**Kick-off: integrated servo motor with driver and holding brake**

Our client sells automation parts online to small machine builders. They want one motor that bolts on, plugs in and needs no separate drive cabinet. Motors ship singly by parcel. Many returns today come from torn cables and wiring faults, so every outside lead must unplug, no two kinds of plug may be confused, and the motor must show its state from outside.

**Ratings**
- 400 W at 48 V DC: 1.27 N m continuous at 3,000 rpm, 2.54 N m peak. It must run, slower if need be, from 30 to 60 V.
- Without power it holds 1.27 N m.
- Position to 17 bits, known within the turn at switch-on.
- The shaft carries 245 N sideways at its middle and 74 N along its axis.

**Fit**
- 60 mm servo face: 50 h7 pilot, 3 mm high; four M5 screws on a 70 mm circle.
- Shaft 14 h6, 30 mm long, with a 5 mm key and an M5 end thread.
- Motors stand side by side, so nothing may pass outside the 60 mm square. At most 160 mm behind the mounting face, and under 2 kg.

**Control**
- CANopen or RS485 over standard RJ45 leads, passed on to the next motor, or pulse and direction.
- A stop input that works without the processor. No certified safety function is asked for.

**Surroundings**
- Bolted to a metal machine frame, up to 40 °C, no fan. Storage and cold start at -20 °C.
- Shaft end, winding and brake to IP54. The rear sits inside the machine: IP20.

**Making it**
- 10,000 a year, a mid-priced product. Tooling is fine where it saves labour.
- The maker builds small motors and their electronics. Its coil winder stays; the wire guide is 1.4 mm wide and must reach every turn. Final assembly is by hand at benches with small presses.

## Design

## What the ratings ask

- Power: 1.27 N m × 314 rad/s = 399 W.
- Sideways load: 245 N acts 15 mm in front of the mounting face.
- Axial load: 74 N, added to any bearing preload.
- Holding: 1.27 N m from springs or magnets alone.
- Heat: with no fan, it leaves mainly through the flange.

## Everything in one 60 mm column

| Choice | Taken | Alternative, and why it loses |
|---|---|---|
| Place of the drive | Behind the motor | On its side: plate, boards and jacks are 34.5 mm deep and would leave the 60 mm square |
| Place of the brake | Between the bearings | Behind the rear bearing: its 23 mm would become free shaft between that bearing and the angle magnet |
| Stator core | One-piece laminations | Separate teeth take thicker wire and run cooler, but add twelve core joints and need another winder |
| Brake | Spring applied | A permanent magnet brake has no play, but opens only in a narrow band of coil current |
| Housings | Die-cast | Milled from bar: too much machine time at 10,000 a year |

From the mounting face the length goes to the stator housing (68 mm), brake housing (27), encoder housing (15.5), drive plate (4) and cover with its raised panel (30.5): 145 mm.

The stator housing is the widest piece. At 60 mm nominal, half its milling tolerance and any paint would stand outside the square. Each side is therefore milled to 29.95 ± 0.04 mm from the axis, at most 59.98 mm across, and stays bare. The painted housings behind it are 59.5 mm wide.

## Torque from a 36 mm stack

The core is 104 sheets of 0.35 mm, 36.4 mm long. Ten magnets, 3 mm thick, make a rotor of 34.2 mm over the magnets. The rated shear in the gap is 1.27 / (2π × 0.0171² × 0.0364) = 19 kPa, reasonable for a motor cooled through its frame.

Twelve teeth carry 25 turns each of 0.6 mm wire. The slot mouth is 2.1 mm and the lane between coils 1.7 mm, so the 1.4 mm wire guide passes. Two coils in series, twice in parallel, give 50 turns a phase. I estimate 8.25 V per 1,000 rpm and, after drag, 0.13 N m/A at the shaft, to be tested. At 3,000 rpm the peak voltage is 8.25 × 3 × 1.41 = 35 V, below the 48 V supply. At 30 V the motor cannot reach full speed.

Rated current is 1.27 / 0.13 = 9.8 A. At 0.15 ohm a phase, the cold copper loss is 3 × 9.8² × 0.15 = 43 W, and each wire carries 4.9 / 0.283 = 17 A/mm². That is high, and makes the metal machine frame a condition of the rating. Hot, the loss is about 43 × 1.4 = 60 W, from which the winding's steady temperature must be worked out.

The stator is shrunk into the aluminium with 0.05 mm of interference. Aluminium grows faster than steel, so the grip is spent near 110 °C; retaining compound then holds the torque, at 0.015 MPa where such compounds keep several. More interference would overload the casting in the cold. With a 2 mm wall I estimate 150 MPa at -20 °C. The milled sides leave at least 1.91 mm round the pressed sheets. The drafted floors of the corner recesses are thinner still, 1.87 mm as drawn at the core's rear end, which brings it to 150 × 2 / 1.87 = 160 MPa. A380 yields at about 160, so nothing is in hand, and the undercut ahead of the pressed sheets leaves only 1.66 mm. The interference or the core's diameter must come down before release.

## Shaft and bearings

| Load | Worked value | What carries it |
|---|---|---|
| 245 N sideways | 245 × (1 + 25.5 / 84.2) = 319 N in front, 74 N behind | 6202 in front, 6000 behind |
| Bending at the undercut under the front bearing's rear edge | 74 × 79.8 / (π × 14.5³ / 32) = 20 MPa | C45 shaft |
| 74 N rearward, plus 60 N preload | 134 N | 2 mm clamp plate on the rear bearing |
| 2.54 N m at the key | 363 N on 15 × 2 mm = 12 MPa | C45 key |

The rear bearing is fixed, which keeps the brake and encoder gaps steady. The front one floats on a wave washer. Its 35 mm outside passes the 35.2 mm stator bore, so the finished rotor enters from behind.

## A brake that closes by itself

Four springs, each 10.78 N/mm × 4.6 mm = 49.6 N, press the armature on a friction disc. At a friction of 0.3, two faces and a mean radius of about 16.6 mm, that holds 198 × 0.3 × 2 × 0.0166 = 2.0 N m.

The air gap is 0.12 mm. Spacers and disc are held to ±0.02 mm and the armature to ±0.01, so a new gap lies between 0.07 and 0.17 mm. The coil takes 7.5 W at 24 V; hot, I estimate a pull of 285 N, to be tested. The shaft narrows to 10 mm inside the brake so that less flux strays through it. No motor or brake torque passes there, since the hub sits ahead of the waist.

The disc must slide on its square hub, which costs play: about 0.7 degrees there, and 1.1 with the armature's.

## Angle sensing beside a magnet coil

A 6 mm magnet on the shaft's tail faces an angle chip, read at 17 bits, across 1.1 mm. A steel cup is meant to keep the brake's field away. The magnet's brass holder also clamps the rear bearing's inner ring.

## Drive, heat and leads

Six 100 V transistors lie under the power board and press through a soft pad on a pedestal of the drive plate. From there heat passes metal to metal to the flange. The control board stands 6 mm behind. Five standoffs clamp the power board on bosses of the plate and carry the control board; the fifth lies between the power and signal sockets and takes the push of plugging.

The six-way power socket, twelve-way signal socket and two RJ45 jacks have different shapes. Two light guides, each over a red and green lamp on the control board, and an address switch face the rear. The stop input cuts the gate drivers' 12 V in hardware, which stops the bridge and closes the brake.

Three phase leads and two brake leads run through a notch in the brake, a silicone seal in the rear wall and a grommet in the plate. The encoder cable has its own grommet. On the drive boards all end in plugs that face the rear.

## Pieces, materials and how they are made

| Pieces | Material | Process and what it asks |
|---|---|---|
| Three housings, drive plate, drive cover | Aluminium A380 | Die-cast with draft; seats, faces and threads machined. The stator housing is painted before machining, so its milled sides stay bare |
| Shaft | Steel C45 | Turned, milled, ground; undercuts at the ground shoulders |
| Stator and rotor laminations | M270-35A | Stamped, bonded by varnish |
| Insulators, bobbin | PPS-GF40 | Injection moulded |
| Slot liner | PET | Die-cut, folded hot |
| Balance rings, magnet holder | Brass C360 | Turned |
| Brake body | 11SMnPb30 | Turned, milled, zinc plated |
| Armature, end plate | Steel S235 | Stamped, ground flat |
| Spacers | Stainless 303 | Turned, faced to length |
| Friction disc | Phenolic friction compound | Pressed, faced |
| Brake hub | Steel C45 | Square bar, turned |
| Brake springs | Spring steel | Coiled |
| Clamp plate, encoder shield | Steel DC01 | Stamped; the shield drawn |
| Lead seal, grommets | Silicone | Moulded |
| Thermal pad | Silicone | Die-cut |
| Light guides | PC | Moulded |
| Four boards | FR4 | Etched, machine-placed |

Bearings, magnets, shaft seal, O-rings, wire, sockets and screws are bought.

## Built from behind, opened through the corners

1. Wind the stator, solder on its connection ring and shrink it into the housing at 150 °C.
2. Build the rotor and fit its front bearing. Screw the brake into its housing and slide that over the rotor's tail on the bench, where the hub is seen to enter the disc.
3. Fit rear bearing, magnet holder and clamp plate. Lower the whole into the stator housing and push in the lead seal.
4. Add encoder, shield, encoder housing, plate, boards and plugs, then the cover.
5. Fit the shaft seal and key last.

Six screws free the cover and bare the drive's plugs; four of them are turned from the front, in the corner recesses. The square drive overhangs the M5 mounting screws, so they are tightened with an angled key inside the 103.5 mm long corner recesses.

## Check against the brief

| Target | Verdict |
|---|---|
| 1.27 N m at 3,000 rpm, 2.54 peak | To be tested; winding heat is the main risk |
| 30 to 60 V | To be tested; reduced speed at 30 V |
| Hold 1.27 N m | Met by calculation: 2.0 N m, with 1.1 degrees of play |
| 17 bits, known within the turn | Met in resolution; accuracy to be tested. Whole turns are not remembered without power |
| 245 N and 74 N on the shaft | Met by calculation: 20 MPa × 3 for the notch = 60, under C45's 200 or so in fatigue; the rear bearing lasts (4.6 / 0.26)³ = 5,500 million turns, 31,000 h at 3,000 rpm |
| Servo face and shaft | Met as drawn: pilot 49.98 mm (h7: 49.975 to 50), 3 high; four 5.5 mm holes for M5 on 70; shaft 13.995 (h6: 13.989 to 14), 30 long, 5 mm key, M5 thread |
| 60 mm square, 160 mm long | Met: 145 mm long and at most 59.98 mm wide, with the stator housing's milled sides left bare |
| Under 2 kg | Met by estimate: 1.7 kg |
| Bus, pulse and direction | Sockets provided; bus transceivers and pulse inputs aren't in the model yet and must be added, then tested |
| Stop without the processor | Provided, to be tested; one channel, not a certified function |
| -20 °C | To be tested: I estimate 160 MPa in the stator housing, about its yield point, with nothing in hand; the fit or the core must change first |
| Up to 40 °C, no fan | To be tested; current is folded back at 85 °C on the power board |
| IP54 in front, IP20 behind | To be tested |
| Unpluggable leads, distinct plugs, visible state | Leads and plugs met; lamps and light guides provided; parcel drop to be tested |
| 1.4 mm wire guide | Met at nominal size: narrowest way 1.7 mm; to be tested on wound coils |
| Small bench presses | Not shown: I estimate some 40 kN to press on the rotor core with its 0.04 mm of interference; the presses must be checked for it, or the interference reduced |
| Mid price | Not costed; parts, labour and tooling are to be priced |

design.py (build123d, millimetres) builds the pieces and their assembly, and ends with product, the parts list, where each made piece names the folder of its shop programs. Its other words: bodies: what moves as one, the first standing still; joins: how the copies of a body hold; joints: a tree, each at 0 in the pose drawn; after: joints that move first; stops: copies that meet at the end of a range; springs: their two ends; cables: drawn only; order: each copy with the way it comes from, and how far; show: about six seconds of the product at work; stands: false if it is held, hung or bolted down; mounted: what a wall, door or bench holds; carries: the load of its use; yearly: how many are made in a year; spec: the ratings, loads, sizes and flows of such a product; drives: what moves each axis; tools: tool points with their payload; tolerances: datums, sizes and fits that matter, by piece. Part 1 of 3:

FILE: design.py
"""Integrated servo motor: 60 mm frame, 400 W at 48 V, with holding brake, 17-bit encoder and drive.

Each piece has the motor's axis as its z, pointing to the rear; y is up. Stations count from the mounting face.
"""

import functools
import math
from typing import NamedTuple

from build123d import *


# ---------------------------------------------------------------- outside
FRAME = 60
FLANGE_T, FLANGE_CORNER, EAR_EDGE_R = 7, 7.5, 40.1  # the ears' edges are broken from this radius
PILOT_D, PILOT_H = 49.98, 3  # 50 h7 spigot of the 60 mm servo flange
MOUNT_PCD, MOUNT_D, MOUNT_FACE_D = 70, 5.5, 9  # four M5 on the 60 mm servo flange
STATOR_HOUSING_L, BRAKE_HOUSING_L, ENCODER_HOUSING_L, PLATE_T, COVER_L = 68, 27, 15.5, 4, 30
STATOR_FRAME, REAR_FRAME, DRIVE_FRAME = 59.9, 59.5, 58  # the first is milled, each side within 0.04, so that all of it stays below 60
STATOR_FLAT, REAR_FLAT = 40.2, 39.2  # widths between the corner recesses
STATOR_WAIST, REAR_WAIST = 60.6, 59.6  # diameters at the floor of the recesses
TIE_PCD, BRAKE_TIE_ANGLE, ENCODER_TIE_ANGLE = 62, 58, 32  # the two sets of housing screws
POCKET_W, BRAKE_POCKET, ENCODER_POCKET, ENCODER_RELIEF = 6.5, 4, 4.5, 2.5
COVER_WALL, SHELF_Y, STEP_L, PLATE_SEAM = 1.9, 15.1, 8.5, 0.3
PANEL_W, PANEL_Y, PANEL_H = 54, (-7, 13.5), 0.5
POWER_NOTCH_X, POWER_NOTCH_L = (4, 19.3), 6.5
SIGNAL_NOTCH_X, SIGNAL_NOTCH_L = (-14.8, -2.8), 2.4
TONGUE_W, TONGUE_SCREW_X, TONGUE_SCREW_Z, TONGUE_SEAM = 39.7, 15, -1.3, 0.15
SHAFT_D, SHAFT_OUT = 14, 30
KEY_W, KEY_L, KEY_FROM_TIP, KEYWAY_L, KEYWAY_DEPTH, KEY_ANGLE = 5, 20, 2.5, 20.5, 3, 145  # DIN 6885 A

# ---------------------------------------------------------------- castings
STOCK, GATE_STOCK = 0.5, 0.8  # on faces that are machined; the gate enters the thicker skin
DRAFT, CORE_DRAFT = 0.5, 3
SPIGOT_L, SPIGOT_PLAY, REAR_SPIGOT_D = 3.5, 0.03, 52
CORD, GROOVE_W, GROOVE_DEPTH, GROOVE_FROM = 1, 1.5, 0.8, 0.8  # O-rings on the spigots
RELIEF_W, RELIEF_DEPTH = 1.1, 0.25  # undercut at a shoulder
DOWEL_D, DOWEL_L, DOWEL_IN = 2, 6, 3.5
LEAD_IN = 0.4

# ---------------------------------------------------------------- motor
SEAL = (14, 24, 5)  # bore, outside, width
FRONT_BEARING, REAR_BEARING = (15, 35, 11), (10, 26, 8)  # 6202 and 6000
FRONT_SEAT_Z, WAVE_H = 3.3, 1.7
COLLAR_D, COLLAR_L, CORE_SEAT_D, HUB_SEAT_D, NECK_D = 19, 1, 16, 13, 12.5
SHAFT_WAIST_D, SHAFT_WAIST_SLOPE, SHOULDER_L = 10, 25, 1.5  # thin inside the brake, so that little of its flux strays through the shaft
STATOR_PRESS, CORE_PRESS, HUB_PRESS = 0.05, 0.04, 0.03  # interference; at -20 C the stator's brings the casting's thinnest wall to about its yield point
SHEET, SHEETS = 0.35, 104  # stacked to length, within half a sheet
SLOTS, POLES, FIRST_TOOTH = 12, 10, 285
STATOR_D, STATOR_BORE = 56, 35.2
TOOTH_W, TOOTH_NECK_R, SLOT_FLOOR_R, SLOT_MOUTH, SLOT_LIP_R, SLOT_CORNER = 4.6, 18.9, 25.3, 2.1, 18.5, 0.5
PEG_PCD, PEG_HOLE, PEG_L = 51.2, 1.5, 1.5
INSULATOR_D, INSULATOR_H, INSULATOR_WALL, INSULATOR_TIP_R = 53, 4.2, 0.9, 17.7
TOOTH_CAP_H, TOOTH_CAP_EDGE = 1.8, 1.2  # the wire is bent over these caps
TERMINAL_D, TERMINAL_L, TERMINAL_IN, TERMINAL_AT, TERMINAL_RIM_R = 1, 6.5, 3.4, (26.15, 1.25), 27.3  # two pins behind each coil
RING_SEAT_H, PILLAR_W, RING_PEG_D, RING_PEG_H, RING_PEG_R = 5.6, 3, 1.1, 2, 26.2
LINER_T, LINER_PROUD, LINER_LIP = 0.25, 0.6, 1.55
TURNS, WIRE_D, NEEDLE_LANE = 25, 0.6, 1.7  # a coil's room would take 30 turns; the needle is 1.4 wide
COIL_R, COIL_END, COIL_CORNER = (19.15, 25), (2, 2.7), 1.4  # the end turns' height at each of the two radii
RING_D, RING_BORE, RING_T, RING_HOLE, LEAD_HOLE = 55, 36.4, 1.2, 1.3, 1.5
CORE_AF, PIP_W, PIP_H = 28.2, 0.7, 0.4
TANG_SLOT_W, TANG_SLOT_R, TANG_PLAY = 3, 6.9, 0.1  # the core's tang and its slot in the shaft
ROTOR_D, MAGNET_W, TAPE_T = 34.2, 8.2, 0.15
BALANCE_D, BALANCE_T = 33, 2.5

# ---------------------------------------------------------------- brake
BRAKE_D, BRAKE_BORE, BRAKE_L, BRAKE_PCD, BRAKE_FLOOR, BRAKE_SEAT_L = 50, 14, 14.5, 43, 20.5, 3.5
BRAKE_WALL, RIB_W, WEB_BORE = 3.5, 7, 22  # rear wall of the brake housing
COIL_POCKET, COIL_POCKET_DEPTH = (24, 36.5), 10.5
BOBBIN_L, BOBBIN_WALL, BOBBIN_PLAY = 10.2, 0.85, 0.15
SPRING_D, SPRING_WIRE, SPRING_COILS, SPRING_FREE, SPRING_L, SPRING_ANGLES = 5, 0.9, 9, 16.6, 12, (30, 150, 210, 330)
BRAKE_GAP, ARMATURE_T, DISC_T, END_PLATE_T = 0.12, 3.9, 3, 1.9
PLATE_D, ARMATURE_BORE, END_PLATE_BORE, DISC_D, SPACER_D, SPACER_BORE = 49.8, 15, 28, 37, 5, 2.7
SPACER_ANGLE, SPACER_PLAY, DISC_RELIEF = 70, 0.15, (30, 0.3)  # the relief keeps the armature's pressure on the disc's rim
HUB_AF, HUB_D, HUB_L, HUB_PLAY, DISC_STOCK = 20, 26, 6, 0.1, 0.2
LEAD_Y, LEAD_PITCH, BRAKE_LEAD_AT = -21, 3.5, (5.6, 0.8)  # the pitch is the MR30 plug's
PHASE_LEAD_D, BRAKE_LEAD_D, CORE_D, CORES = 1.6, 1, 0.7, 6  # the last two: the encoder's cable
LEAD_SLOT, LEAD_SLOT_CORNER, LEAD_SQUEEZE = (14, 5.8), 2, 0.6  # the phase plug passes through it
SEAL_BARB = (10, 1, 1.2)  # on the lead seal: width, reach and length
BODY_NOTCH, PLATE_NOTCH = (13, -15.5), (13, -18.7)  # width and floor of the leads' way

# ---------------------------------------------------------------- encoder
CLAMP_D, CLAMP_BORE, CLAMP_T, POST_PCD, POST_L = 39, 21, 2, 31.4, 6  # the plate is stiff enough to keep the posts upright
CLAMP_NIP, CLAMP_FLAT_Y = 0.2, -17.2  # the rear bearing stands so far out of its seat; the flat lets the lead seal pass
TAIL_SHORT = 0.4  # the shaft ends inside the rear bearing, so that the magnet holder clamps the inner ring
HOLDER_AF, HOLDER_H, HOLDER_POCKET, HOLDER_M, HOLDER_STUD, HOLDER_PILOT = 12, 4.8, 1.5, 4, 9.5, (5, 3)
SENSE_MAGNET = (6, 2.5)
ENCODER_BOARD_D, THIN_BOARD_T = 37.6, 1.2
SHIELD_BORE, SHIELD_T, SHIELD_H, SHIELD_CORNER, SHIELD_WINDOW = 40.6, 0.6, 7, 1.5, (9, 2.6)
DOME_R, DOME_H, DOME_SLOPE, DOME_BLEND = 12.4, 1, 30, 1.5  # the shield's floor stands off the board's copper
SENSOR_SOCKET_X, PROBE_AT, PROBE_D = -12.5, (0, 7), 3  # the probe's pad starts the sensor's calibration

# ---------------------------------------------------------------- drive
PLATE_SCREW_AT, STANDOFF_AT, SOCKET_STANDOFF_AT = (20.5, 16.5), (22.3, 9), (1.2, 22.6)  # the last takes the push on both sockets
BOARD_W, BOARD_NOTCH, POWER_BOARD_T, BOSS_D, BOSS_H, STANDOFF_L, BOARD_HOLE = 52, 21.2, 1.6, 5.6, 5.7, 6, 2.7
FET_PITCH, FET_Y, FET_H = 6, 1.5, 1
PAD_SIZE, PAD_T, PAD_SQUEEZE = (36, 7), 1.5, 0.3
CAP_D, CAP_L, CAP_AT, CAP_PITCH = 12.5, 16, (14.3, -19.3), 5
POWER_SOCKET_AT, POWER_SOCKET = (11.65, 20.2), (13.8, 9.6, 12.8)  # Mini-Fit, 2 x 3
SIGNAL_SOCKET_AT, SIGNAL_SOCKET = (-9.3, 19.3), (13.9, 5, 6.5)  # JST PHD, 2 x 6
JACK_AT, JACK = (8.4, 4), (15.6, 16.5, 16)  # RJ45
SWITCH_AT, SWITCH = (22, 0), (5.4, 8.9, 2.5)
LAMP_SPOTS, LAMP, GUIDE_D, GUIDE_GAP = [(-11.5, -9.5), (-16.5, -9.5)], (3.2, 2.7, 1.1), 3, 1.5
HEADER_AT, HEADER_PITCH, HEADER_WAYS, HEADER_H = (-11.5, -7), 1.27, 10, 1.6
HEADER_PIN_H, BOARD_SOCKET_H = 5, 3.6  # the pair does not bottom, so the standoffs alone space the boards
PHASE_Y, PHASE_SOCKET, PHASE_PLUG_L = -15.6, (12, 5.2, 9.5), 4.5  # MR30
LOOP_ROOM, LOOP_RELIEF = ((-7, 7), (-25, -14.5)), 0.7  # in the cover's ceiling, over the phase leads
ENCODER_SOCKET_X, ENCODER_SOCKET, SMALL_PLUG_L = -20.2, (8, 2.9, 4.25), 2  # JST SH
BRAKE_SOCKET_AT, BRAKE_SOCKET, BRAKE_PITCH = (23.4, -16.8), (4.25, 3.2, 4.2), 1.25  # PicoBlade
LEAD_WINDOW_Y, LEAD_WINDOW, CABLE_WINDOW_X, CABLE_WINDOW = -23, (14, 6.4), -22.6, (5, 9)  # in the plate; the plugs pass through them
GROMMET_LIP, GROMMET_T = 0.6, 0.8
LEAD_NOTCH, CABLE_NOTCH = (14, -21), (8, -23.4)  # width and floor of the cables' ways past the boards

# ---------------------------------------------------------------- stations
BRAKE_HOUSING_Z = STATOR_HOUSING_L
ENCODER_HOUSING_Z = BRAKE_HOUSING_Z + BRAKE_HOUSING_L
PLATE_Z = ENCODER_HOUSING_Z + ENCODER_HOUSING_L
COVER_Z = PLATE_Z + PLATE_T
FRONT_BEARING_Z = FRONT_SEAT_Z + WAVE_H
COLLAR_Z = FRONT_BEARING_Z + FRONT_BEARING[2]
STACK_Z = COLLAR_Z + COLLAR_L + BALANCE_T
STACK_L = SHEET * SHEETS
STACK_END = STACK_Z + STACK_L
RING_Z = STACK_END + RING_SEAT_H
POLE_Z = BRAKE_HOUSING_Z + BRAKE_FLOOR - BRAKE_L
ARMATURE_Z = POLE_Z - BRAKE_GAP - ARMATURE_T
DISC_Z = ARMATURE_Z - DISC_T
END_PLATE_Z = DISC_Z - END_PLATE_T
SPACER_L = POLE_Z - DISC_Z
HUB_Z = ARMATURE_Z - 0.4 - HUB_L
CLAMP_Z = ENCODER_HOUSING_Z + SPIGOT_L + CLAMP_NIP
REAR_BEARING_Z = CLAMP_Z - REAR_BEARING[2]
TAIL_Z = CLAMP_Z - TAIL_SHORT
ENCODER_BOARD_Z = CLAMP_Z + CLAMP_T + POST_L
SHIELD_Z = ENCODER_BOARD_Z + THIN_BOARD_T + SHIELD_T
POWER_BOARD_Z = COVER_Z + BOSS_H
POWER_TOP_Z = POWER_BOARD_Z + POWER_BOARD_T
CONTROL_BOARD_Z = POWER_TOP_Z + STANDOFF_L
CONTROL_TOP_Z = CONTROL_BOARD_Z + THIN_BOARD_T
PEDESTAL_H = BOSS_H - FET_H - PAD_T + PAD_SQUEEZE

UP, DOWN = (Align.CENTER, Align.CENTER, Align.MIN), (Align.CENTER, Align.CENTER, Align.MAX)


# ================================================================ patterns and features
def polar(r, angle):
    return r * math.cos(math.radians(angle)), r * math.sin(math.radians(angle))


def circle_of(pcd, count, first=0):
    return [polar(pcd / 2, first + 360 * k / count) for k in range(count)]


def corners(x, y):
    return [(x, y), (-x, y), (-x, -y), (x, -y)]


def turned_by(points, angle):
    c, s = polar(1, angle)
    return [(x * c - y * s, x * s + y * c, *rest) for x, y, *rest in points]


def lean(length, angle):
    return length * math.tan(math.radians(angle))


MOUNT_SPOTS = circle_of(MOUNT_PCD, 4, 45)
BRAKE_TIES, ENCODER_TIES = circle_of(TIE_PCD, 4, BRAKE_TIE_ANGLE), circle_of(TIE_PCD, 4, ENCODER_TIE_ANGLE)
FRONT_DOWEL, MIDDLE_DOWEL, PLATE_DOWELS = ENCODER_TIES[1:2], [polar(28.4, 110)], BRAKE_TIES[1::2]
BRAKE_BOLTS, SPACER_SPOTS, POST_SPOTS = circle_of(BRAKE_PCD, 3), circle_of(BRAKE_PCD, 3, SPACER_ANGLE), circle_of(POST_PCD, 3)
SPRING_SPOTS = [polar(BRAKE_PCD / 2, angle) for angle in SPRING_ANGLES]
PLATE_SCREWS, STANDOFF_SPOTS = corners(*PLATE_SCREW_AT), [*corners(*STANDOFF_AT), SOCKET_STANDOFF_AT]
PEG_SPOTS = circle_of(PEG_PCD, 4, 45)
TOOTH_ANGLES = [FIRST_TOOTH + 360 * k / SLOTS for k in range(SLOTS)]
TERMINAL_PAIR = corners(*TERMINAL_AT)[::-3]
TERMINAL_SPOTS = [spot for angle in TOOTH_ANGLES for spot in turned_by(TERMINAL_PAIR, angle)]
RING_PEG_SPOTS = circle_of(2 * RING_PEG_R, 3, 30)[:2]  # the ring fits one way only
LEAD_SPOTS = [(k * LEAD_PITCH, LEAD_Y) for k in (-1, 0, 1)]
FET_SPOTS = [((k - 2.5) * FET_PITCH, FET_Y) for k in range(6)]
CAP_SPOTS, JACK_SPOTS = corners(*CAP_AT)[:2], corners(*JACK_AT)[:2]

# Solder pins of the bought parts, each about the middle of its body
CAP_PINS = [(0, CAP_PITCH / 2), (0, -CAP_PITCH / 2)]
POWER_PINS = [(x, y) for y in (-2.55, 2.95) for x in (4.2, 0, -4.2)]
SIGNAL_PINS = [(2 * k - 5, y) for k in range(6) for y in (1, -1)]
JACK_PINS, JACK_PEGS = [(1.27 * (k - 3.5), 4.58 + 2.54 * (k % 2)) for k in range(8)], [(-5.715, -1.77), (5.715, -1.77)]
PHASE_PINS, BRAKE_PINS = [(k * LEAD_PITCH, 0) for k in (-1, 0, 1)], [(side * BRAKE_PITCH / 2, -0.45) for side in (-1, 1)]


class Holes(NamedTuple):
    """Holes along z from the face at z; way is -1 or 1. A pitch makes them tapped; sink is the countersink's diameter."""

    name: str
    spots: list
    z: float
    way: int
    d: float
    depth: float
    pitch: float = 0
    sink: float = 0
    reamed: bool = False
    through: bool = False
    flat: bool = False

    @property
    def drill(self):
        return round(self.d - (self.pitch or 0.2 * self.reamed), 2)

    @property
    def drill_depth(self):
        return self.depth + (0 if self.through else 3 * self.pitch or 0.8 * self.reamed)


def lathe_section(points):
    """The half section through (radius, z) points; a third number rounds that corner."""
    return Plane.XZ * outline(points)


def outline(points):
    with BuildSketch() as sketch:
        with BuildLine():
            Polyline(*[point[:2] for point in points], close=True)
        make_face()
        for radius in {point[2] for point in points if len(point) > 2}:
            spots = [Vector(point[:2]) for point in points if point[2:] == (radius,)]
            fillet([v for v in sketch.vertices() if any((Vector(v) - spot).length < 1e-5 for spot in spots)], radius)
    face = sketch.sketch.face()
    return face if face.normal_at().Z > 0 else -face


def span(xs, ys, corner):
    return outline([(xs[0], ys[0], corner), (xs[1], ys[0], corner), (xs[1], ys[1], corner), (xs[0], ys[1], corner)])


def centred(spot, size, corner):
    return span(*[(middle - length / 2, middle + length / 2) for middle, length in zip(spot, size)], corner)


def drafted(face, start, end, angle, blend=0):
    """The face carried from z = start to z = end, narrowing by the draft angle; blend rounds the edges of the far end."""
    face = face.moved(Pos(0, 0, start))
    solid = Solid.extrude_taper(face if end > start else -face, (0, 0, end - start), angle)
    return solid.fillet(blend, solid.faces().sort_by(Axis.Z)[-1 if end > start else 0].edges()) if blend else solid


def bore_cut(path):
    """What a boring tool takes out, from the mouth of its path to the bottom."""
    return lathe_section([(0, path[0][1]), *path, (0, path[-1][1])])


def outside_cut(path, beyond):
    """What a turning tool takes off between its path and z = beyond."""
    return lathe_section([(path[0][0], beyond), *path, (FRAME, path[-1][1]), (FRAME, beyond)])


def ring_section(bore, outside, start, end):
    return lathe_section([(bore / 2, start), (outside / 2, start), (outside / 2, end), (bore / 2, end)])


def hole_shape(holes):
    r, mouth = holes.d / 2, max(holes.sink, holes.d) / 2
    side = [(mouth, 0), (r, r - mouth)] if holes.sink else [(r, 0)]
    side.append((r, -holes.depth - 0.3 * holes.through))
    if holes.drill_depth > holes.depth:
        side += [(holes.drill / 2, -holes.depth), (holes.drill / 2, -holes.drill_depth)]
    point = 0 if holes.through or holes.flat else lean(holes.drill / 2, 20)
    return Solid.revolve(lathe_section([(0, 0), *side, (0, side[-1][1] - point)]), 360, Axis.Z)


def cut_holes(*patterns, tilt=(0, 0, 0)):
    """Cuts the holes from the piece that is being built; tilt turns their frame."""
    for holes in patterns:
        with Locations(*[Rot(*tilt) * Pos(x, y, holes.z) * Rot(90 + 90 * holes.way, 0, 0) for x, y in holes.spots]):
            add(hole_shape(holes), mode=Mode.SUBTRACT)


def frame_section(width, flat, waist, edge):
    """The housings' outline: four flats with a recess at each corner for the mounting screws."""
    with BuildSketch() as section:
        Rectangle(width, flat)
        Rectangle(flat, width)
        with BuildSketch(mode=Mode.PRIVATE) as floor:
            Circle(waist / 2)
            Rectangle(waist - 8, waist - 8, mode=Mode.INTERSECT)
        add(floor.sketch)
        fillet([v for v in section.vertices() if max(abs(v.X), abs(v.Y)) > width / 2 - 0.1], edge)
        fillet([v for v in section.vertices() if abs(Vector(v).length - waist / 2) < 1e-4], 2)
    return section.sketch.face()


def screw_pockets(spots, floor, mouth):
    """Notches for the heads of the housing screws, open to the flat and to the corner recess."""
    r = POCKET_W / 2 + lean(abs(mouth - floor), CORE_DRAFT)
    x, y = spots[0]
    first = outline([(x - r, y - r, r), (x + 8, y - r), (x + 8, y + 8), (x - r, y + 8)])
    return [drafted(first, mouth, floor, CORE_DRAFT).rotate(Axis.Z, 90 * k) for k in range(4)]


def spigot_path(d, face, way):
    """A spigot that stands out from the face, from its tip to the corners of the frame."""
    r, tip = (d - SPIGOT_PLAY) / 2, face + way * SPIGOT_L
    return [(r - LEAD_IN, tip), (r, tip - way * LEAD_IN), (r, face), (38, face)]


def seat_path(d, mouth, floor, below, lead_in=LEAD_IN):
    """A bored seat with its lead-in and its shoulder."""
    return [(d / 2 + lead_in, mouth), (d / 2, mouth + math.copysign(lead_in, floor - mouth)), (d / 2, floor), (below / 2, floor)]


# ================================================================ stator housing
PILOT_PATH = [(PILOT_D / 2 - LEAD_IN, -PILOT_H), (PILOT_D / 2, LEAD_IN - PILOT_H), (PILOT_D / 2, 0), (EAR_EDGE_R, 0), (EAR_EDGE_R + 1.5, 1.5)]
SEAL_SEAT = seat_path(SEAL[1], -PILOT_H, SEAL[2] - PILOT_H, 20) + [(10, FRONT_SEAT_Z + 1)]
STATOR_SEAT = seat_path(STATOR_D, STATOR_HOUSING_L, STACK_Z, 52)
FRONT_BOSS_Z = COLLAR_Z - 1.7
FRONT_SEAT = seat_path(FRONT_BEARING[1], FRONT_BOSS_Z, FRONT_SEAT_Z, 18)
STATOR_HOUSING_HOLES = [
    Holes("spot faces", MOUNT_SPOTS, FLANGE_T + 2, -1, MOUNT_FACE_D, 2.2, flat=True),
    Holes("mounting holes", MOUNT_SPOTS, FLANGE_T, -1, MOUNT_D, FLANGE_T, through=True),
    Holes("brake housing screws", BRAKE_TIES, STATOR_HOUSING_L, -1, 3, 8, pitch=0.5, sink=3.4),
    Holes("dowel", FRONT_DOWEL, STATOR_HOUSING_L, -1, DOWEL_D, DOWEL_IN, sink=2.4, reamed=True),
]


@functools.cache
def stator_housing_casting():
    rear, floor, nose = STATOR_HOUSING_L + STOCK, FRONT_SEAT_Z + STOCK, -PILOT_H - STOCK
    mouth, seat = STATOR_D / 2 - 0.4, FRONT_BEARING[1] / 2 - 0.4
    with BuildPart() as casting:
        with Locations((0, 0, -STOCK)):
            Box(FRAME + 10, FRAME + 10, FLANGE_T + STOCK, align=UP)
        add(drafted(frame_section(FRAME + 1.5, STATOR_FLAT, STATOR_WAIST, 2.5), FLANGE_T, rear, DRAFT))
        fillet(casting.faces().filter_by(Plane.XY).sort_by(Axis.Z)[1].inner_wires()[0].edges(), 1.5)
        add(drafted(centred((0, 0), (FRAME + 2, FRAME + 2), FLANGE_CORNER), -STOCK, rear + 1, DRAFT), mode=Mode.INTERSECT)
        revolve(outside_cut([(EAR_EDGE_R - 0.5, FLANGE_T + 0.5), (EAR_EDGE_R + 1.5, FLANGE_T - 1.5)], FLANGE_T + 1), Axis.Z, mode=Mode.SUBTRACT)
        revolve(lathe_section([(0, nose), (PILOT_D / 2 + 0.4, nose), (PILOT_D / 2 + 0.6, -STOCK), (0, -STOCK)]), Axis.Z)
        # Cored from the front: a recess inside the pilot, and the seal's seat
        revolve(lathe_section([(15.5, nose), (16, -0.7, 0.8), (21.5, -0.7, 0.8), (22, nose)]), Axis.Z, mode=Mode.SUBTRACT)
        revolve(bore_cut([(11.7, nose), (11.4, 1.5, 0.8), (9.6, 1.5), (9.4, floor)]), Axis.Z, mode=Mode.SUBTRACT)
        # Cored from the rear: the stator's bore and the bearing's boss
        core = [(mouth, rear), (mouth - lean(rear - floor, 1), floor, 1.2), (21.4, floor, 1.2), (20.8, FRONT_BOSS_Z, 0.8), (seat, FRONT_BOSS_Z), (seat - 0.5, floor, 0.8)]
        revolve(bore_cut(core), Axis.Z, mode=Mode.SUBTRACT)
        rib = Plane.YZ * outline([(-1.6, floor - 1), (1.6, floor - 1), (1, FRONT_BOSS_Z - 2, 0.8), (-1, FRONT_BOSS_Z - 2, 0.8)])
        with PolarLocations(20, 4, 45):
            add(Solid.extrude(rib, (8, 0, 0)))  # ribs
    return casting.part


def make_stator_housing():
    with BuildPart() as housing:
        add(stator_housing_casting())
        with Locations((0, 0, -PILOT_H)):
            Box(STATOR_FRAME, STATOR_FRAME, PILOT_H + STATOR_HOUSING_L, align=UP, mode=Mode.INTERSECT)  # milled flats and faced ends
        revolve(outside_cut(PILOT_PATH, -PILOT_H - 1), Axis.Z, mode=Mode.SUBTRACT)
        for seat in (SEAL_SEAT, STATOR_SEAT, FRONT_SEAT):
            revolve(bore_cut(seat), Axis.Z, mode=Mode.SUBTRACT)
        revolve(ring_section(52, STATOR_D + 2 * RELIEF_DEPTH, STACK_Z, STACK_Z + RELIEF_W), Axis.Z, mode=Mode.SUBTRACT)
        cut_holes(*STATOR_HOUSING_HOLES)
    return housing.part


# ================================================================ brake housing
BRAKE_HOUSING_END = BRAKE_HOUSING_L + SPIGOT_L
FRONT_SPIGOT, REAR_SPIGOT = spigot_path(STATOR_D, 0, -1), spigot_path(REAR_SPIGOT_D, BRAKE_HOUSING_L, 1)
BRAKE_SEAT = seat_path(BRAKE_D, BRAKE_FLOOR - BRAKE_SEAT_L, BRAKE_FLOOR, WEB_BORE - 2, 0.2)
REAR_SEAT = seat_path(REAR_BEARING[1], BRAKE_HOUSING_END, REAR_BEARING_Z - BRAKE_HOUSING_Z, WEB_BORE, 0.3) + [(WEB_BORE / 2, BRAKE_FLOOR - 1)]
FRONT_GROOVE = (STATOR_D - 2 * GROOVE_DEPTH, -GROOVE_FROM - GROOVE_W, -GROOVE_FROM)
REAR_GROOVE = (REAR_SPIGOT_D - 2 * GROOVE_DEPTH, BRAKE_HOUSING_L + GROOVE_FROM, BRAKE_HOUSING_L + GROOVE_FROM + GROOVE_W)
BRAKE_HOUSING_HOLES = [
    Holes("housing screws", BRAKE_TIES, BRAKE_HOUSING_L - BRAKE_POCKET, -1, 3.4, BRAKE_HOUSING_L - BRAKE_POCKET, through=True),
    Holes("encoder housing screws", ENCODER_TIES, BRAKE_HOUSING_L, -1, 3, 6.5, pitch=0.5, sink=3.4),
    Holes("brake screws", BRAKE_BOLTS, BRAKE_FLOOR, 1, 3, 7, pitch=0.5, sink=3.4),
    Holes("encoder posts", POST_SPOTS, BRAKE_HOUSING_END, -1, 2.5, 6, pitch=0.45, sink=2.9),
    Holes("rear dowel", MIDDLE_DOWEL, BRAKE_HOUSING_L, -1, DOWEL_D, DOWEL_IN, sink=2.4, reamed=True),
    Holes("front dowel", FRONT_DOWEL, 0, 1, DOWEL_D + 0.1, DOWEL_IN, sink=2.7),
]


@functools.cache
def brake_housing_casting():
    front, rear, nose, end = -GATE_STOCK, BRAKE_HOUSING_L + STOCK, -SPIGOT_L - STOCK, BRAKE_HOUSING_END + STOCK
    floor, step, seat = BRAKE_FLOOR - STOCK, BRAKE_FLOOR - BRAKE_SEAT_L, REAR_BEARING[1] / 2
    shoulder = REAR_BEARING_Z - BRAKE_HOUSING_Z + STOCK
    with BuildSketch() as recesses:
        Circle(24)
        Circle(16, mode=Mode.SUBTRACT)
        with PolarLocations(20, 3):
            Rectangle(12, RIB_W, mode=Mode.SUBTRACT)
        fillet(recesses.vertices(), 1.5)
    with BuildPart() as casting:
        add(drafted(frame_section(REAR_FRAME, REAR_FLAT, REAR_WAIST, 1.5), front, rear, DRAFT))
        revolve(lathe_section([(0, nose), (STATOR_D / 2 + 0.4, nose), (STATOR_D / 2 + 0.6, front), (0, front)]), Axis.Z)
        revolve(lathe_section([(0, rear), (REAR_SPIGOT_D / 2 + 0.6, rear), (REAR_SPIGOT_D / 2 + 0.4, end), (0, end)]), Axis.Z)
        add(screw_pockets(BRAKE_TIES, BRAKE_HOUSING_L - BRAKE_POCKET, rear), mode=Mode.SUBTRACT)
        # The brake's room, the bearing's seat and three recesses between the ribs
        revolve(bore_cut([(26, nose), (25.4, step), (BRAKE_D / 2 - 0.3, step), (BRAKE_D / 2 - 0.5, floor, 0.8)]), Axis.Z, mode=Mode.SUBTRACT)
        revolve(bore_cut([(seat - 0.3, end), (seat - 0.8, shoulder, 0.6), (WEB_BORE / 2 - 0.3, shoulder), (WEB_BORE / 2 - 0.5, floor)]), Axis.Z, mode=Mode.SUBTRACT)
        add([drafted(face, end, BRAKE_FLOOR + BRAKE_WALL, 4, 0.8) for face in recesses.faces()], mode=Mode.SUBTRACT)
    return casting.part


def make_brake_housing():
    with BuildPart() as housing:
        add(brake_housing_casting())
        with Locations((0, 0, -SPIGOT_L)):
            Box(FRAME + 2, FRAME + 2, BRAKE_HOUSING_END + SPIGOT_L, align=UP, mode=Mode.INTERSECT)  # faced ends
        revolve(outside_cut(FRONT_SPIGOT, -SPIGOT_L - 1), Axis.Z, mode=Mode.SUBTRACT)
        revolve(outside_cut(REAR_SPIGOT, BRAKE_HOUSING_END + 1), Axis.Z, mode=Mode.SUBTRACT)
        for d, start, end in (FRONT_GROOVE, REAR_GROOVE):
            revolve(ring_section(d, FRAME, start, end), Axis.Z, mode=Mode.SUBTRACT)
        for seat in (BRAKE_SEAT, REAR_SEAT):
            revolve(bore_cut(seat), Axis.Z, mode=Mode.SUBTRACT)
        with BuildSketch(Plane.XY.offset(BRAKE_FLOOR - 1)):
            with Locations((0, LEAD_Y)):
                RectangleRounded(*LEAD_SLOT, LEAD_SLOT_CORNER)
        extrude(amount=BRAKE_HOUSING_L, mode=Mode.SUBTRACT)
        cut_holes(*BRAKE_HOUSING_HOLES)
    return housing.part


# ================================================================ encoder housing
ENCODER_LEDGE = SPIGOT_L + 1  # where the screw bosses begin
ENCODER_SEAT = seat_path(REAR_SPIGOT_D, 0, SPIGOT_L + 0.5, 50)
ENCODER_HOUSING_HOLES = [
    Holes("housing screws", ENCODER_TIES, 0, 1, 3.4, ENCODER_HOUSING_L - ENCODER_POCKET, through=True),
    Holes("plate screws", PLATE_SCREWS, ENCODER_HOUSING_L, -1, 2.5, 7.5, pitch=0.45, sink=2.9),
    Holes("plate dowels", PLATE_DOWELS, ENCODER_HOUSING_L, -1, DOWEL_D, DOWEL_IN, sink=2.4, reamed=True),
    Holes("front dowel", MIDDLE_DOWEL, 0, 1, DOWEL_D + 0.1, DOWEL_IN, sink=2.5),
]


@functools.cache
def encoder_housing_casting():
    front, rear = -GATE_STOCK, ENCODER_HOUSING_L + STOCK
    with BuildPart() as room:
        for z in (ENCODER_LEDGE, rear):
            off = lean(rear - z, CORE_DRAFT)
            with BuildSketch(Plane.XY.offset(z)) as section:
                Circle(REAR_SPIGOT_D / 2 - off)
                with Locations(*PLATE_SCREWS):
                    Circle(2.6 + off, mode=Mode.SUBTRACT)
                with Locations((0, LEAD_WINDOW_Y)):
                    Rectangle(LEAD_WINDOW[0] + 3 - 2 * off, LEAD_WINDOW[1] + 1.8 - 2 * off)  # room for the leads' grommet
                fillet(section.vertices(), 1.2 - off)
        loft(ruled=True)
    with BuildPart() as casting:
        add(drafted(frame_section(REAR_FRAME, REAR_FLAT + 0.2, REAR_WAIST, 1.5), front, rear, 2 * DRAFT))
        add(screw_pockets(ENCODER_TIES, ENCODER_HOUSING_L - ENCODER_POCKET, rear), mode=Mode.SUBTRACT)
        add(screw_pockets(BRAKE_TIES, ENCODER_RELIEF, front), mode=Mode.SUBTRACT)
        revolve(bore_cut([(REAR_SPIGOT_D / 2 - 0.25, front), (REAR_SPIGOT_D / 2 - 0.45, ENCODER_LEDGE)]), Axis.Z, mode=Mode.SUBTRACT)
        add(room.part, mode=Mode.SUBTRACT)
    return casting.part


def make_encoder_housing():
    with BuildPart() as housing:
        add(encoder_housing_casting())
        Box(FRAME + 2, FRAME + 2, ENCODER_HOUSING_L, align=UP, mode=Mode.INTERSECT)  # faced ends
        revolve(bore_cut(ENCODER_SEAT), Axis.Z, mode=Mode.SUBTRACT)
        cut_holes(*ENCODER_HOUSING_HOLES)
    return housing.part


# ================================================================ drive plate and cover
INSIDE = DRIVE_FRAME / 2 - COVER_WALL
FROM_ABOVE = (-90, 0, 0)  # the frame of holes that are drilled down into the top
PLATE_WINDOWS, WINDOW_CORNER, WINDOW_DRAFT = [((0, LEAD_WINDOW_Y), LEAD_WINDOW), ((CABLE_WINDOW_X, 0), CABLE_WINDOW)], 1.5, 4
PEDESTAL_CORE = (PAD_SIZE[0] - 4, 3.4)
PLATE_HOLES = [
    Holes("standoffs", STANDOFF_SPOTS, PLATE_T + BOSS_H, -1, 2.5, 6, pitch=0.45, sink=2.9),
    Holes("plate screws", PLATE_SCREWS, PLATE_T, -1, 2.7, PLATE_T, sink=5.6, through=True),
    Holes("cover screws", MOUNT_SPOTS, 0, 1, 2.7, PLATE_T, sink=5.6, through=True),
    Holes("dowels", PLATE_DOWELS, 0, 1, DOWEL_D + 0.1, PLATE_T, sink=2.7, through=True),
]
PLATE_EDGE_HOLES = Holes("tongue screws", [(x, -PLATE_T - TONGUE_SCREW_Z) for x in (-TONGUE_SCREW_X, TONGUE_SCREW_X)], INSIDE, -1, 2, 5.2, pitch=0.4, sink=2.3)


@functools.cache
def drive_plate_casting():
    half, gap, top = DRIVE_FRAME / 2, TONGUE_W / 2 + 0.15, PLATE_T + BOSS_H + STOCK
    edge = [(half, -half, 1.2), (half, half, 1.2), (gap, half, 0.5), (gap, INSIDE, 0.2), (-gap, INSIDE, 0.2), (-gap, half, 0.5), (-half, half, 1.2), (-half, -half, 1.2)]
    with BuildPart() as casting:
        add(drafted(outline(edge), -GATE_STOCK, PLATE_T, DRAFT, PLATE_SEAM))
        with Locations(*[(x, y, PLATE_T) for x, y in STANDOFF_SPOTS]):
            Cone(BOSS_D / 2 + lean(top - PLATE_T, CORE_DRAFT), BOSS_D / 2, top - PLATE_T, align=UP)
        add(drafted(centred((0, FET_Y), (PAD_SIZE[0] + 0.8, PAD_SIZE[1] + 0.8), 1), PLATE_T, PLATE_T + PEDESTAL_H + STOCK, 4))  # heat pedestal
        fillet([edge for wire in casting.faces().filter_by(Plane.XY).sort_by(Axis.Z)[1].inner_wires() for edge in wire.edges()], 0.5)
        for x, _ in PLATE_EDGE_HOLES.spots:
            add(drafted(span((x - 2.5, x + 2.5), (INSIDE - 7.5, INSIDE - 0.2), 1), PLATE_T, PLATE_T + 1.2, 5))
        add(drafted(centred((0, FET_Y), PEDESTAL_CORE, 1.5), -GATE_STOCK, PLATE_T + 0.5, 5, 0.8), mode=Mode.SUBTRACT)
        add([drafted(centred(spot, size, WINDOW_CORNER), PLATE_T, -GATE_STOCK, WINDOW_DRAFT) for spot, size in PLATE_WINDOWS], mode=Mode.SUBTRACT)
    return casting.part


def make_drive_plate():
    with BuildPart() as plate:
        add(drive_plate_casting())
        Box(FRAME, FRAME, PLATE_T + BOSS_H, align=UP, mode=Mode.INTERSECT)  # faced front and bosses
        with Locations((0, FET_Y, PLATE_T + PEDESTAL_H)):
            Box(PAD_SIZE[0] + 1, PAD_SIZE[1] + 1, 1, align=UP, mode=Mode.SUBTRACT)
        cut_holes(*PLATE_HOLES)
        cut_holes(PLATE_EDGE_HOLES, tilt=FROM_ABOVE)
    return plate.part


def make_grommet(window, ways):
    """A flange behind the plate, a waist that the window squeezes, and a barb in front. It is slit to take its leads; drawn shut."""
    waist, lip = [centred((0, 0), [size + 2 * off for size in window], WINDOW_CORNER + off) for off in (LEAD_SQUEEZE / 2, GROMMET_LIP)]
    with BuildPart() as grommet:
        add(drafted(waist, PLATE_T, 0, WINDOW_DRAFT))
        extrude(Pos(0, 0, PLATE_T) * lip, amount=GROMMET_T)
        add(drafted(lip, 0, -GROMMET_T, 40))
        extrude(ways, amount=2 * PLATE_T, both=True, mode=Mode.SUBTRACT)
    return grommet.part


def make_lead_grommet():
    return make_grommet(LEAD_WINDOW, lead_ways())


def make_cable_grommet():
    return make_grommet(CABLE_WINDOW, SlotCenterToCenter(CORES - 1, CORE_D, rotation=90))


STEP_Z = COVER_L - STEP_L
BAY_Z = STEP_Z - SIGNAL_NOTCH_L  # floor of the bay that the signal plug sits in
BAY_X = (SIGNAL_SOCKET_AT[0] - SIGNAL_SOCKET[0] / 2 - 1, POWER_NOTCH_X[0] + 1)
WELL_Z = CONTROL_TOP_Z + SWITCH[2] + 0.8 - COVER_Z
WELL = (SWITCH[0] + 2, SWITCH[1] + 2.6)  # at its mouth
COVER_HOLES = [
    Holes("cover screws", MOUNT_SPOTS, 0, 1, 2.5, 7.5, pitch=0.45, sink=2.9),
    Holes("light guides", LAMP_SPOTS, COVER_L - COVER_WALL, 1, GUIDE_D, COVER_WALL, through=True),
]
TONGUE_HOLES = Holes("tongue screws", [(x, -TONGUE_SCREW_Z) for x, _ in PLATE_EDGE_HOLES.spots], DRIVE_FRAME / 2, -1, 2.2, COVER_WALL, sink=4, through=True)


@functools.cache
def cover_room():
    """The inside of the cover: corner bosses, the step, the signal bay and the switch's well stand into it."""
    ceiling, boss = COVER_L - COVER_WALL, MOUNT_SPOTS[0][0] - 2.4
    quarter = [(INSIDE, boss, 1.6), (boss, boss, 2.4), (boss, INSIDE, 1.6)]
    with BuildPart() as room:
        add(drafted(outline([p for k in range(4) for p in turned_by(quarter, 90 * k)]), 0, ceiling, 1.5, 0.6))
        add(drafted(span((-40, 40), (SHELF_Y - COVER_WALL - 0.3, 40), 1), ceiling + 1, STEP_Z - COVER_WALL, 2), mode=Mode.SUBTRACT)
        add(drafted(span((BAY_X[0] - 2, BAY_X[1] - 1.2), (SHELF_Y - COVER_WALL, 40), 1), STEP_Z, BAY_Z - COVER_WALL, 3), mode=Mode.SUBTRACT)
        add(drafted(span((SWITCH_AT[0] - WELL[0] / 2 - 1.4, 40), (-WELL[1] / 2 - 1.6, WELL[1] / 2 + 1.6), 2.6), ceiling + 1, WELL_Z, 3), mode=Mode.SUBTRACT)
        add(drafted(span(*LOOP_ROOM, 1.5), ceiling, ceiling + LOOP_RELIEF, 30))
    return room.part


@functools.cache
def cover_openings():
    """The ports, as the die's cavity half forms them."""
    back, ceiling = COVER_L + PANEL_H, COVER_L - COVER_WALL
    return [
        drafted(span(POWER_NOTCH_X, (SHELF_Y + 0.1, 40), 0.6), STEP_Z, STEP_Z - POWER_NOTCH_L, 1),
        drafted(span(BAY_X, (SHELF_Y + 0.1, INSIDE - 0.4), 0.6), STEP_Z, BAY_Z, 2),
        drafted(span(SIGNAL_NOTCH_X, (INSIDE - 3, 40), 0.6), STEP_Z, BAY_Z, 2),
        drafted(centred(SIGNAL_SOCKET_AT, (SIGNAL_SOCKET[0] + 0.9, SIGNAL_SOCKET[1] + 0.9), 0.6), BAY_Z, BAY_Z - COVER_WALL, 3),
        drafted(centred((0, JACK_AT[1]), (2 * JACK_AT[0] + JACK[0] + 0.9, JACK[1] + 0.9), 0.6), back, ceiling, 3),
        drafted(centred(SWITCH_AT, WELL, 1.2), back, WELL_Z, 2),
    ]


@functools.cache
def drive_cover_casting():
    with BuildPart() as casting:
        add(drafted(centred((0, 0), (DRIVE_FRAME, DRIVE_FRAME), 2.2), 0, COVER_L, 0.8))
        add(drafted(span((-40, 40), (SHELF_Y - 0.15, 40), 1), COVER_L, STEP_Z, 1), mode=Mode.SUBTRACT)
        *_, step, back = casting.faces().filter_by(Plane.XY).sort_by(Axis.Z)
        fillet(back.edges() + step.edges().sort_by(Axis.Y)[1:], 0.6)
        add(drafted(span((-PANEL_W / 2, PANEL_W / 2), PANEL_Y, 1.5), COVER_L, COVER_L + PANEL_H, 10))
        add(cover_room(), mode=Mode.SUBTRACT)
        add(cover_openings(), mode=Mode.SUBTRACT)
        add(drafted(span((-TONGUE_W / 2, TONGUE_W / 2), (INSIDE, DRIVE_FRAME / 2), 0.3), 0, 0.1 - PLATE_T, DRAFT))
    return casting.part


def make_drive_cover():
    with BuildPart() as cover:
        add(drive_cover_casting())
        cut_holes(*COVER_HOLES)
        cut_holes(TONGUE_HOLES, tilt=FROM_ABOVE)
        with BuildSketch(Plane.YZ):  # the fine line between the tongue's screws
            with Locations((DRIVE_FRAME / 2, TONGUE_SCREW_Z)):
                RegularPolygon(TONGUE_SEAM, 4)
        extrude(amount=TONGUE_SCREW_X, both=True, mode=Mode.SUBTRACT)
    return cover.part


GUIDE_FLANGE = (GUIDE_D + 1.4, 1)
GUIDE_TAIL = COVER_Z + COVER_L - COVER_WALL - CONTROL_TOP_Z - GUIDE_GAP


def make_light_guide():
    r, (flange, thick), nose = (GUIDE_D - 0.15) / 2, GUIDE_FLANGE, COVER_WALL
    side = [(r - 0.3, nose), (r, nose - 0.3), (r, 0), (flange / 2, 0), (flange / 2, -thick), (r, -thick), (r - lean(GUIDE_TAIL, 1), -GUIDE_TAIL)]
    with BuildPart() as guide:
        revolve(bore_cut(side), Axis.Z)
    return guide.part


def make_thermal_pad():
    with BuildPart() as pad:
        extrude(centred((0, 0), PAD_SIZE, 1), amount=PAD_T)
    return pad.part


# ================================================================ rotor
# Ground journals: diameter, from, to. The bearing seats are k5, the output end h6.
JOURNALS = [
    (SHAFT_D - 0.005, -SHAFT_OUT, FRONT_SEAT_Z - 0.5),
    (FRONT_BEARING[0] + 0.005, FRONT_SEAT_Z, COLLAR_Z),
    (CORE_SEAT_D + CORE_PRESS, COLLAR_Z + COLLAR_L, HUB_Z),
    (HUB_SEAT_D + HUB_PRESS, HUB_Z, HUB_Z + HUB_L + 1),
    (REAR_BEARING[0] + 0.005, REAR_BEARING_Z, TAIL_Z),
]
# Grooves: diameter, from, to. Undercuts at the four shoulders
SHAFT_GROOVES = [
    (FRONT_BEARING[0] - 2 * RELIEF_DEPTH, COLLAR_Z - RELIEF_W, COLLAR_Z),
    *[(round(d) - 2 * RELIEF_DEPTH, start, start + RELIEF_W) for d, start, _ in JOURNALS[2:]],
]
SHAFT_END_HOLE = Holes("end thread", [(0, 0)], -SHAFT_OUT, 1, 5, 12, pitch=0.8, sink=6)
SHAFT_TAIL_HOLE = Holes("magnet holder", [(0, 0)], TAIL_Z, -1, HOLDER_M, HOLDER_STUD + 1, pitch=0.7)
SHAFT_PILOT_HOLE = Holes("holder's pilot", [(0, 0)], TAIL_Z, -1, *HOLDER_PILOT, sink=6, reamed=True)
KEYWAY_Z, KEYWAY_W = KEY_FROM_TIP - SHAFT_OUT + KEYWAY_L / 2, KEY_W - 0.02  # P9
TANG_SLOT_Z = (STACK_Z - 0.2, HUB_Z + 2)  # it runs out over the hub's seat
NECK_Z, SHOULDER_Z = JOURNALS[3][2] + 0.5, REAR_BEARING_Z - SHOULDER_L
SHAFT_WAIST_RUN = lean((NECK_D - SHAFT_WAIST_D) / 2, 90 - SHAFT_WAIST_SLOPE)
SHAFT_WAIST = [(NECK_D / 2, SHOULDER_Z), (SHAFT_WAIST_D / 2, SHOULDER_Z - SHAFT_WAIST_RUN), (SHAFT_WAIST_D / 2, NECK_Z + SHAFT_WAIST_RUN), (NECK_D / 2, NECK_Z)]


def shaft_paths(stock=0):
    """The shaft's outline from each end to the collar, with this much on the journals for grinding."""
    out, front, core, hub, rear = [d / 2 + stock for d, _, _ in JOURNALS]
    collar, hub_end = COLLAR_Z + COLLAR_L, JOURNALS[3][2]
    nose = [(out - 0.8 - stock, -SHAFT_OUT), (out, 0.8 + stock - SHAFT_OUT), (out, FRONT_SEAT_Z - 0.5), (front, FRONT_SEAT_Z + 0.5), (front, COLLAR_Z), (COLLAR_D / 2, COLLAR_Z), (COLLAR_D / 2, collar)]
    tail = [(rear - 0.3 - stock, TAIL_Z), (rear, TAIL_Z - 0.3 - stock), (rear, REAR_BEARING_Z), (NECK_D / 2, REAR_BEARING_Z), (NECK_D / 2, NECK_Z), (hub, hub_end - 0.5), (hub, HUB_Z)]
    return nose, tail + [(core - LEAD_IN, HUB_Z), (core, HUB_Z - 1), (core, collar), (COLLAR_D / 2, collar)]


def make_shaft():
    nose, tail = shaft_paths()
    with BuildPart() as shaft:
        revolve(bore_cut(nose + tail[-2::-1]), Axis.Z)
        revolve(lathe_section([(FRAME, SHOULDER_Z), *SHAFT_WAIST, (FRAME, NECK_Z)]), Axis.Z, mode=Mode.SUBTRACT)
        for d, start, end in SHAFT_GROOVES:
            revolve(ring_section(d, FRAME, start, end), Axis.Z, mode=Mode.SUBTRACT)
        with BuildSketch(Plane.YZ.offset(SHAFT_D / 2 - KEYWAY_DEPTH)):
            with Locations((0, KEYWAY_Z)):
                SlotOverall(KEYWAY_L, KEYWAY_W, rotation=90)
        extrude(amount=KEY_W, mode=Mode.SUBTRACT)
        with BuildSketch(Plane.YZ.offset(TANG_SLOT_R)):
            with Locations((0, sum(TANG_SLOT_Z) / 2)):
                SlotCenterToCenter(TANG_SLOT_Z[1] - TANG_SLOT_Z[0], TANG_SLOT_W, rotation=90)
        extrude(amount=TANG_SLOT_W, mode=Mode.SUBTRACT)
        cut_holes(SHAFT_END_HOLE, SHAFT_TAIL_HOLE, SHAFT_PILOT_HOLE)
    return shaft.part


def rotor_outline():
    """Ten flats for the magnets, with a pip between each two that spaces them."""
    corner = CORE_AF / 2 / math.cos(math.pi / POLES)
    foot, top = corner - lean(PIP_W / 2, 180 / POLES), corner + PIP_H
    pip = [(foot, -PIP_W / 2), (top, -PIP_W / 2, 0.2), (top, PIP_W / 2, 0.2), (foot, PIP_W / 2)]
    return [point for k in range(POLES) for point in turned_by(pip, 360 * (k + 0.5) / POLES)]


TANG_W, TANG_R, TANG_CORNER = TANG_SLOT_W - TANG_PLAY, TANG_SLOT_R + 2 * TANG_PLAY, 0.18


def make_rotor_lamination():
    with BuildPart() as lamination:
        with BuildSketch() as section:
            add(outline(rotor_outline()))
            Circle(CORE_SEAT_D / 2, mode=Mode.SUBTRACT)
            with Locations((TANG_R, 0)):
                Rectangle(TANG_W, TANG_W, align=(Align.MIN, Align.CENTER))
            fillet([v for v in section.vertices() if 0 < v.X < CORE_SEAT_D / 2 and abs(v.Y) < TANG_W], TANG_CORNER)
        extrude(amount=SHEET)
    return lamination.part

def make_rotor_magnet():
    with BuildPart() as magnet:
        with BuildSketch():
            Rectangle(ROTOR_D, MAGNET_W, align=(Align.MIN, Align.CENTER))
            with Locations((-CORE_AF / 2, 0)):
                Circle(ROTOR_D / 2, mode=Mode.INTERSECT)
        extrude(amount=STACK_L)
    return magnet.part


def make_sleeve(bore, outside, length, edge=0):
    with BuildPart() as sleeve:
        revolve(ring_section(bore, outside, 0, length), Axis.Z)
        if edge:
            chamfer(sleeve.edges().filter_by(GeomType.CIRCLE), edge)
    return sleeve.part


def make_magnet_tape():
    return make_sleeve(ROTOR_D, ROTOR_D + 2 * TAPE_T, STACK_L)


BALANCE_EDGE = 0.3


def make_balance_ring():
    return make_sleeve(CORE_SEAT_D, BALANCE_D, BALANCE_T, BALANCE_EDGE)


HOLDER_NECK = (HOLDER_M - 1, -HOLDER_PILOT[1] - 1.5, -HOLDER_PILOT[1])  # the thread's relief: diameter, from, to
HOLDER_PILOT_R = (HOLDER_PILOT[0] - 0.02) / 2
HOLDER_STUD_PATH = [(HOLDER_M / 2 - 0.5, -HOLDER_STUD), (HOLDER_M / 2, 0.5 - HOLDER_STUD), (HOLDER_M / 2, -HOLDER_PILOT[1]),
                    (HOLDER_PILOT_R, 0.5 - HOLDER_PILOT[1]), (HOLDER_PILOT_R, 0), (HOLDER_AF, 0)]
HOLDER_POCKET_HOLE = Holes("magnet pocket", [(0, 0)], HOLDER_H, -1, SENSE_MAGNET[0] + 0.05, HOLDER_POCKET, flat=True)


def make_magnet_holder():
    with BuildPart() as holder:
        with BuildSketch(Plane.XY.offset(-HOLDER_STUD)):
            RegularPolygon(HOLDER_AF / 2, 6, major_radius=False)
        extrude(amount=HOLDER_STUD + HOLDER_H)
        revolve(outside_cut(HOLDER_STUD_PATH, -HOLDER_STUD - 1), Axis.Z, mode=Mode.SUBTRACT)
        revolve(ring_section(HOLDER_NECK[0], FRAME, *HOLDER_NECK[1:]), Axis.Z, mode=Mode.SUBTRACT)
        cut_holes(HOLDER_POCKET_HOLE)
    return holder.part


# ================================================================ stator
HALF_SLOT = 180 / SLOTS
SLOT_ROOT_R = (SLOT_FLOOR_R - TOOTH_W / 2 * math.sin(math.pi / SLOTS)) / math.cos(math.pi / SLOTS)  # along the tooth


def on_flank(r, off=0):
    """A point on the flank of the tooth below the slot that lies along +x, or so far off the flank."""
    return turned_by([(r, TOOTH_W / 2 + off)], -HALF_SLOT)[0]


def slot_outline():
    side = [(STATOR_BORE / 2 - 1, -SLOT_MOUTH / 2), (SLOT_LIP_R, -SLOT_MOUTH / 2, 0.2), (*on_flank(TOOTH_NECK_R), 0.2), (*on_flank(SLOT_ROOT_R), SLOT_CORNER)]
    return side + [(x, -y, *corner) for x, y, *corner in side[::-1]]


def make_stator_lamination():
    with BuildPart() as lamination:
        with BuildSketch():
            Circle((STATOR_D + STATOR_PRESS) / 2)
            Circle(STATOR_BORE / 2, mode=Mode.SUBTRACT)
            with PolarLocations(0, SLOTS):
                add(outline(slot_outline()), mode=Mode.SUBTRACT)
            with Locations(*PEG_SPOTS):
                Circle(PEG_HOLE / 2, mode=Mode.SUBTRACT)
        extrude(amount=SHEET)
    return lamination.part


SHOE_TIP = turned_by([(SLOT_LIP_R, -SLOT_MOUTH / 2)], HALF_SLOT)[0]  # where the slot's mouth begins, on the tooth that lies along +x
SHOE_ANGLE = math.degrees(math.atan2(SHOE_TIP[1] - TOOTH_W / 2, SHOE_TIP[0] - TOOTH_NECK_R))
LINER_FOLDS = (90 + HALF_SLOT, 180 - SHOE_ANGLE)  # at the slot's floor and at the tooth's shoe


def liner_side(off):
    """Half of the liner from the edge of its lip to the slot's floor, so far off the iron."""
    root, neck = [lean(off, fold / 2) for fold in LINER_FOLDS]
    (along, across), corner = polar(LINER_LIP - neck, SHOE_ANGLE), SLOT_CORNER - off
    return [on_flank(TOOTH_NECK_R + neck + along, off + across), (*on_flank(TOOTH_NECK_R + neck, off), corner), (*on_flank(SLOT_ROOT_R - root, off), corner)]


def make_slot_liner():
    outer, inner = [side + [(x, -y, *corner) for x, y, *corner in side[::-1]] for side in (liner_side(0), liner_side(LINER_T))]
    with BuildPart() as liner:
        extrude(outline(outer + inner[::-1]), amount=STACK_L + 2 * LINER_PROUD)
    return liner.part


def make_end_insulator():
    """A rounded cap on each tooth, between the rim and a flange that covers the tooth's shoe."""
    r, wall, slope, half = INSULATOR_D / 2, INSULATOR_WALL, lean(INSULATOR_H, DRAFT), TOOTH_W / 2
    cap = outline([(-half, 0), (half, 0), (half, TOOTH_CAP_H, TOOTH_CAP_EDGE), (-half, TOOTH_CAP_H, TOOTH_CAP_EDGE)])
    shoe = [(TOOTH_NECK_R, half), SHOE_TIP, polar(INSULATOR_TIP_R, 11.5), (INSULATOR_TIP_R, 1)]
    with BuildPart() as insulator:
        revolve(lathe_section([(r - wall, 0), (r, 0), (r - slope, INSULATOR_H), (r - wall + slope, INSULATOR_H)]), Axis.Z)
        with PolarLocations(0, SLOTS, HALF_SLOT):
            add(Solid.extrude(Plane.YZ.offset(INSULATOR_TIP_R + 0.5) * cap, (r - wall / 2 - INSULATOR_TIP_R - 0.5, 0, 0)))
            add(drafted(outline(shoe + [(x, -y) for x, y in shoe[::-1]]), 0, INSULATOR_H, DRAFT))
        with Locations(*PEG_SPOTS):
            Cone(PEG_HOLE / 2 - 0.15, PEG_HOLE / 2 - 0.05, PEG_L, align=DOWN)
    return insulator.part


def make_terminal_insulator():
    """The rear insulator also has a post moulded round each coil's two pins, and six pillars and two pegs for the connection ring."""
    post = span((COIL_R[1], TERMINAL_RIM_R), (0.05 - TOOTH_W / 2, TOOTH_W / 2 - 0.05), 0.5)
    pillar = span((SLOT_FLOOR_R + 0.1, TERMINAL_RIM_R), (-PILLAR_W / 2, PILLAR_W / 2), 0.5)
    with BuildPart() as insulator:
        add(make_end_insulator())
        with PolarLocations(0, SLOTS, HALF_SLOT):
            add(drafted(post, 0, INSULATOR_H, DRAFT))
        with PolarLocations(0, SLOTS // 2, 2 * HALF_SLOT):
            add(drafted(pillar, 0, RING_SEAT_H, DRAFT))
        with Locations(*[(x, y, RING_SEAT_H) for x, y in RING_PEG_SPOTS]):
            Cone(RING_PEG_D / 2, RING_PEG_D / 2 - 0.1, RING_PEG_H, align=UP)
        with Locations(*[(x, y, INSULATOR_H) for x, y in TERMINAL_SPOTS]):
            Cylinder(TERMINAL_D / 2, TERMINAL_IN, align=DOWN, mode=Mode.SUBTRACT)
    return insulator.part


def make_coil():
    """The turns round one tooth, whose two ends are wrapped twice round their pins; drawn as their envelope."""
    window, floor = (TOOTH_W + 2 * LINER_T, STACK_L + 2 * TOOTH_CAP_H), SLOT_FLOOR_R - LINER_T
    wraps = [(x, y, STACK_L + INSULATOR_H) for x, y in TERMINAL_PAIR]
    with BuildPart() as coil:
        for r, end in zip(COIL_R, COIL_END):
            with BuildSketch(Plane.YZ.offset(r)):
                with Locations((0, STACK_L / 2)):
                    RectangleRounded(2 * lean(r, HALF_SLOT) - NEEDLE_LANE / math.cos(math.pi / SLOTS), window[1] + 2 * end, COIL_CORNER + end)
        loft()
        with BuildSketch(Plane.XY.offset(STACK_L / 2)):
            RegularPolygon(floor, SLOTS, major_radius=False)
        extrude(amount=STACK_L, both=True, mode=Mode.INTERSECT)
        with BuildSketch(Plane.YZ):
            with Locations((0, STACK_L / 2)):
                RectangleRounded(*window, COIL_CORNER)
        extrude(amount=STATOR_D, mode=Mode.SUBTRACT)
        with Locations(*wraps):
            Cylinder(TERMINAL_D / 2 + WIRE_D, 2 * WIRE_D, align=UP)
            Box(2, WIRE_D, WIRE_D, align=(Align.MAX, Align.CENTER, Align.MIN))
            Cylinder(TERMINAL_D / 2, 2 * WIRE_D, align=UP, mode=Mode.SUBTRACT)
    return coil.part
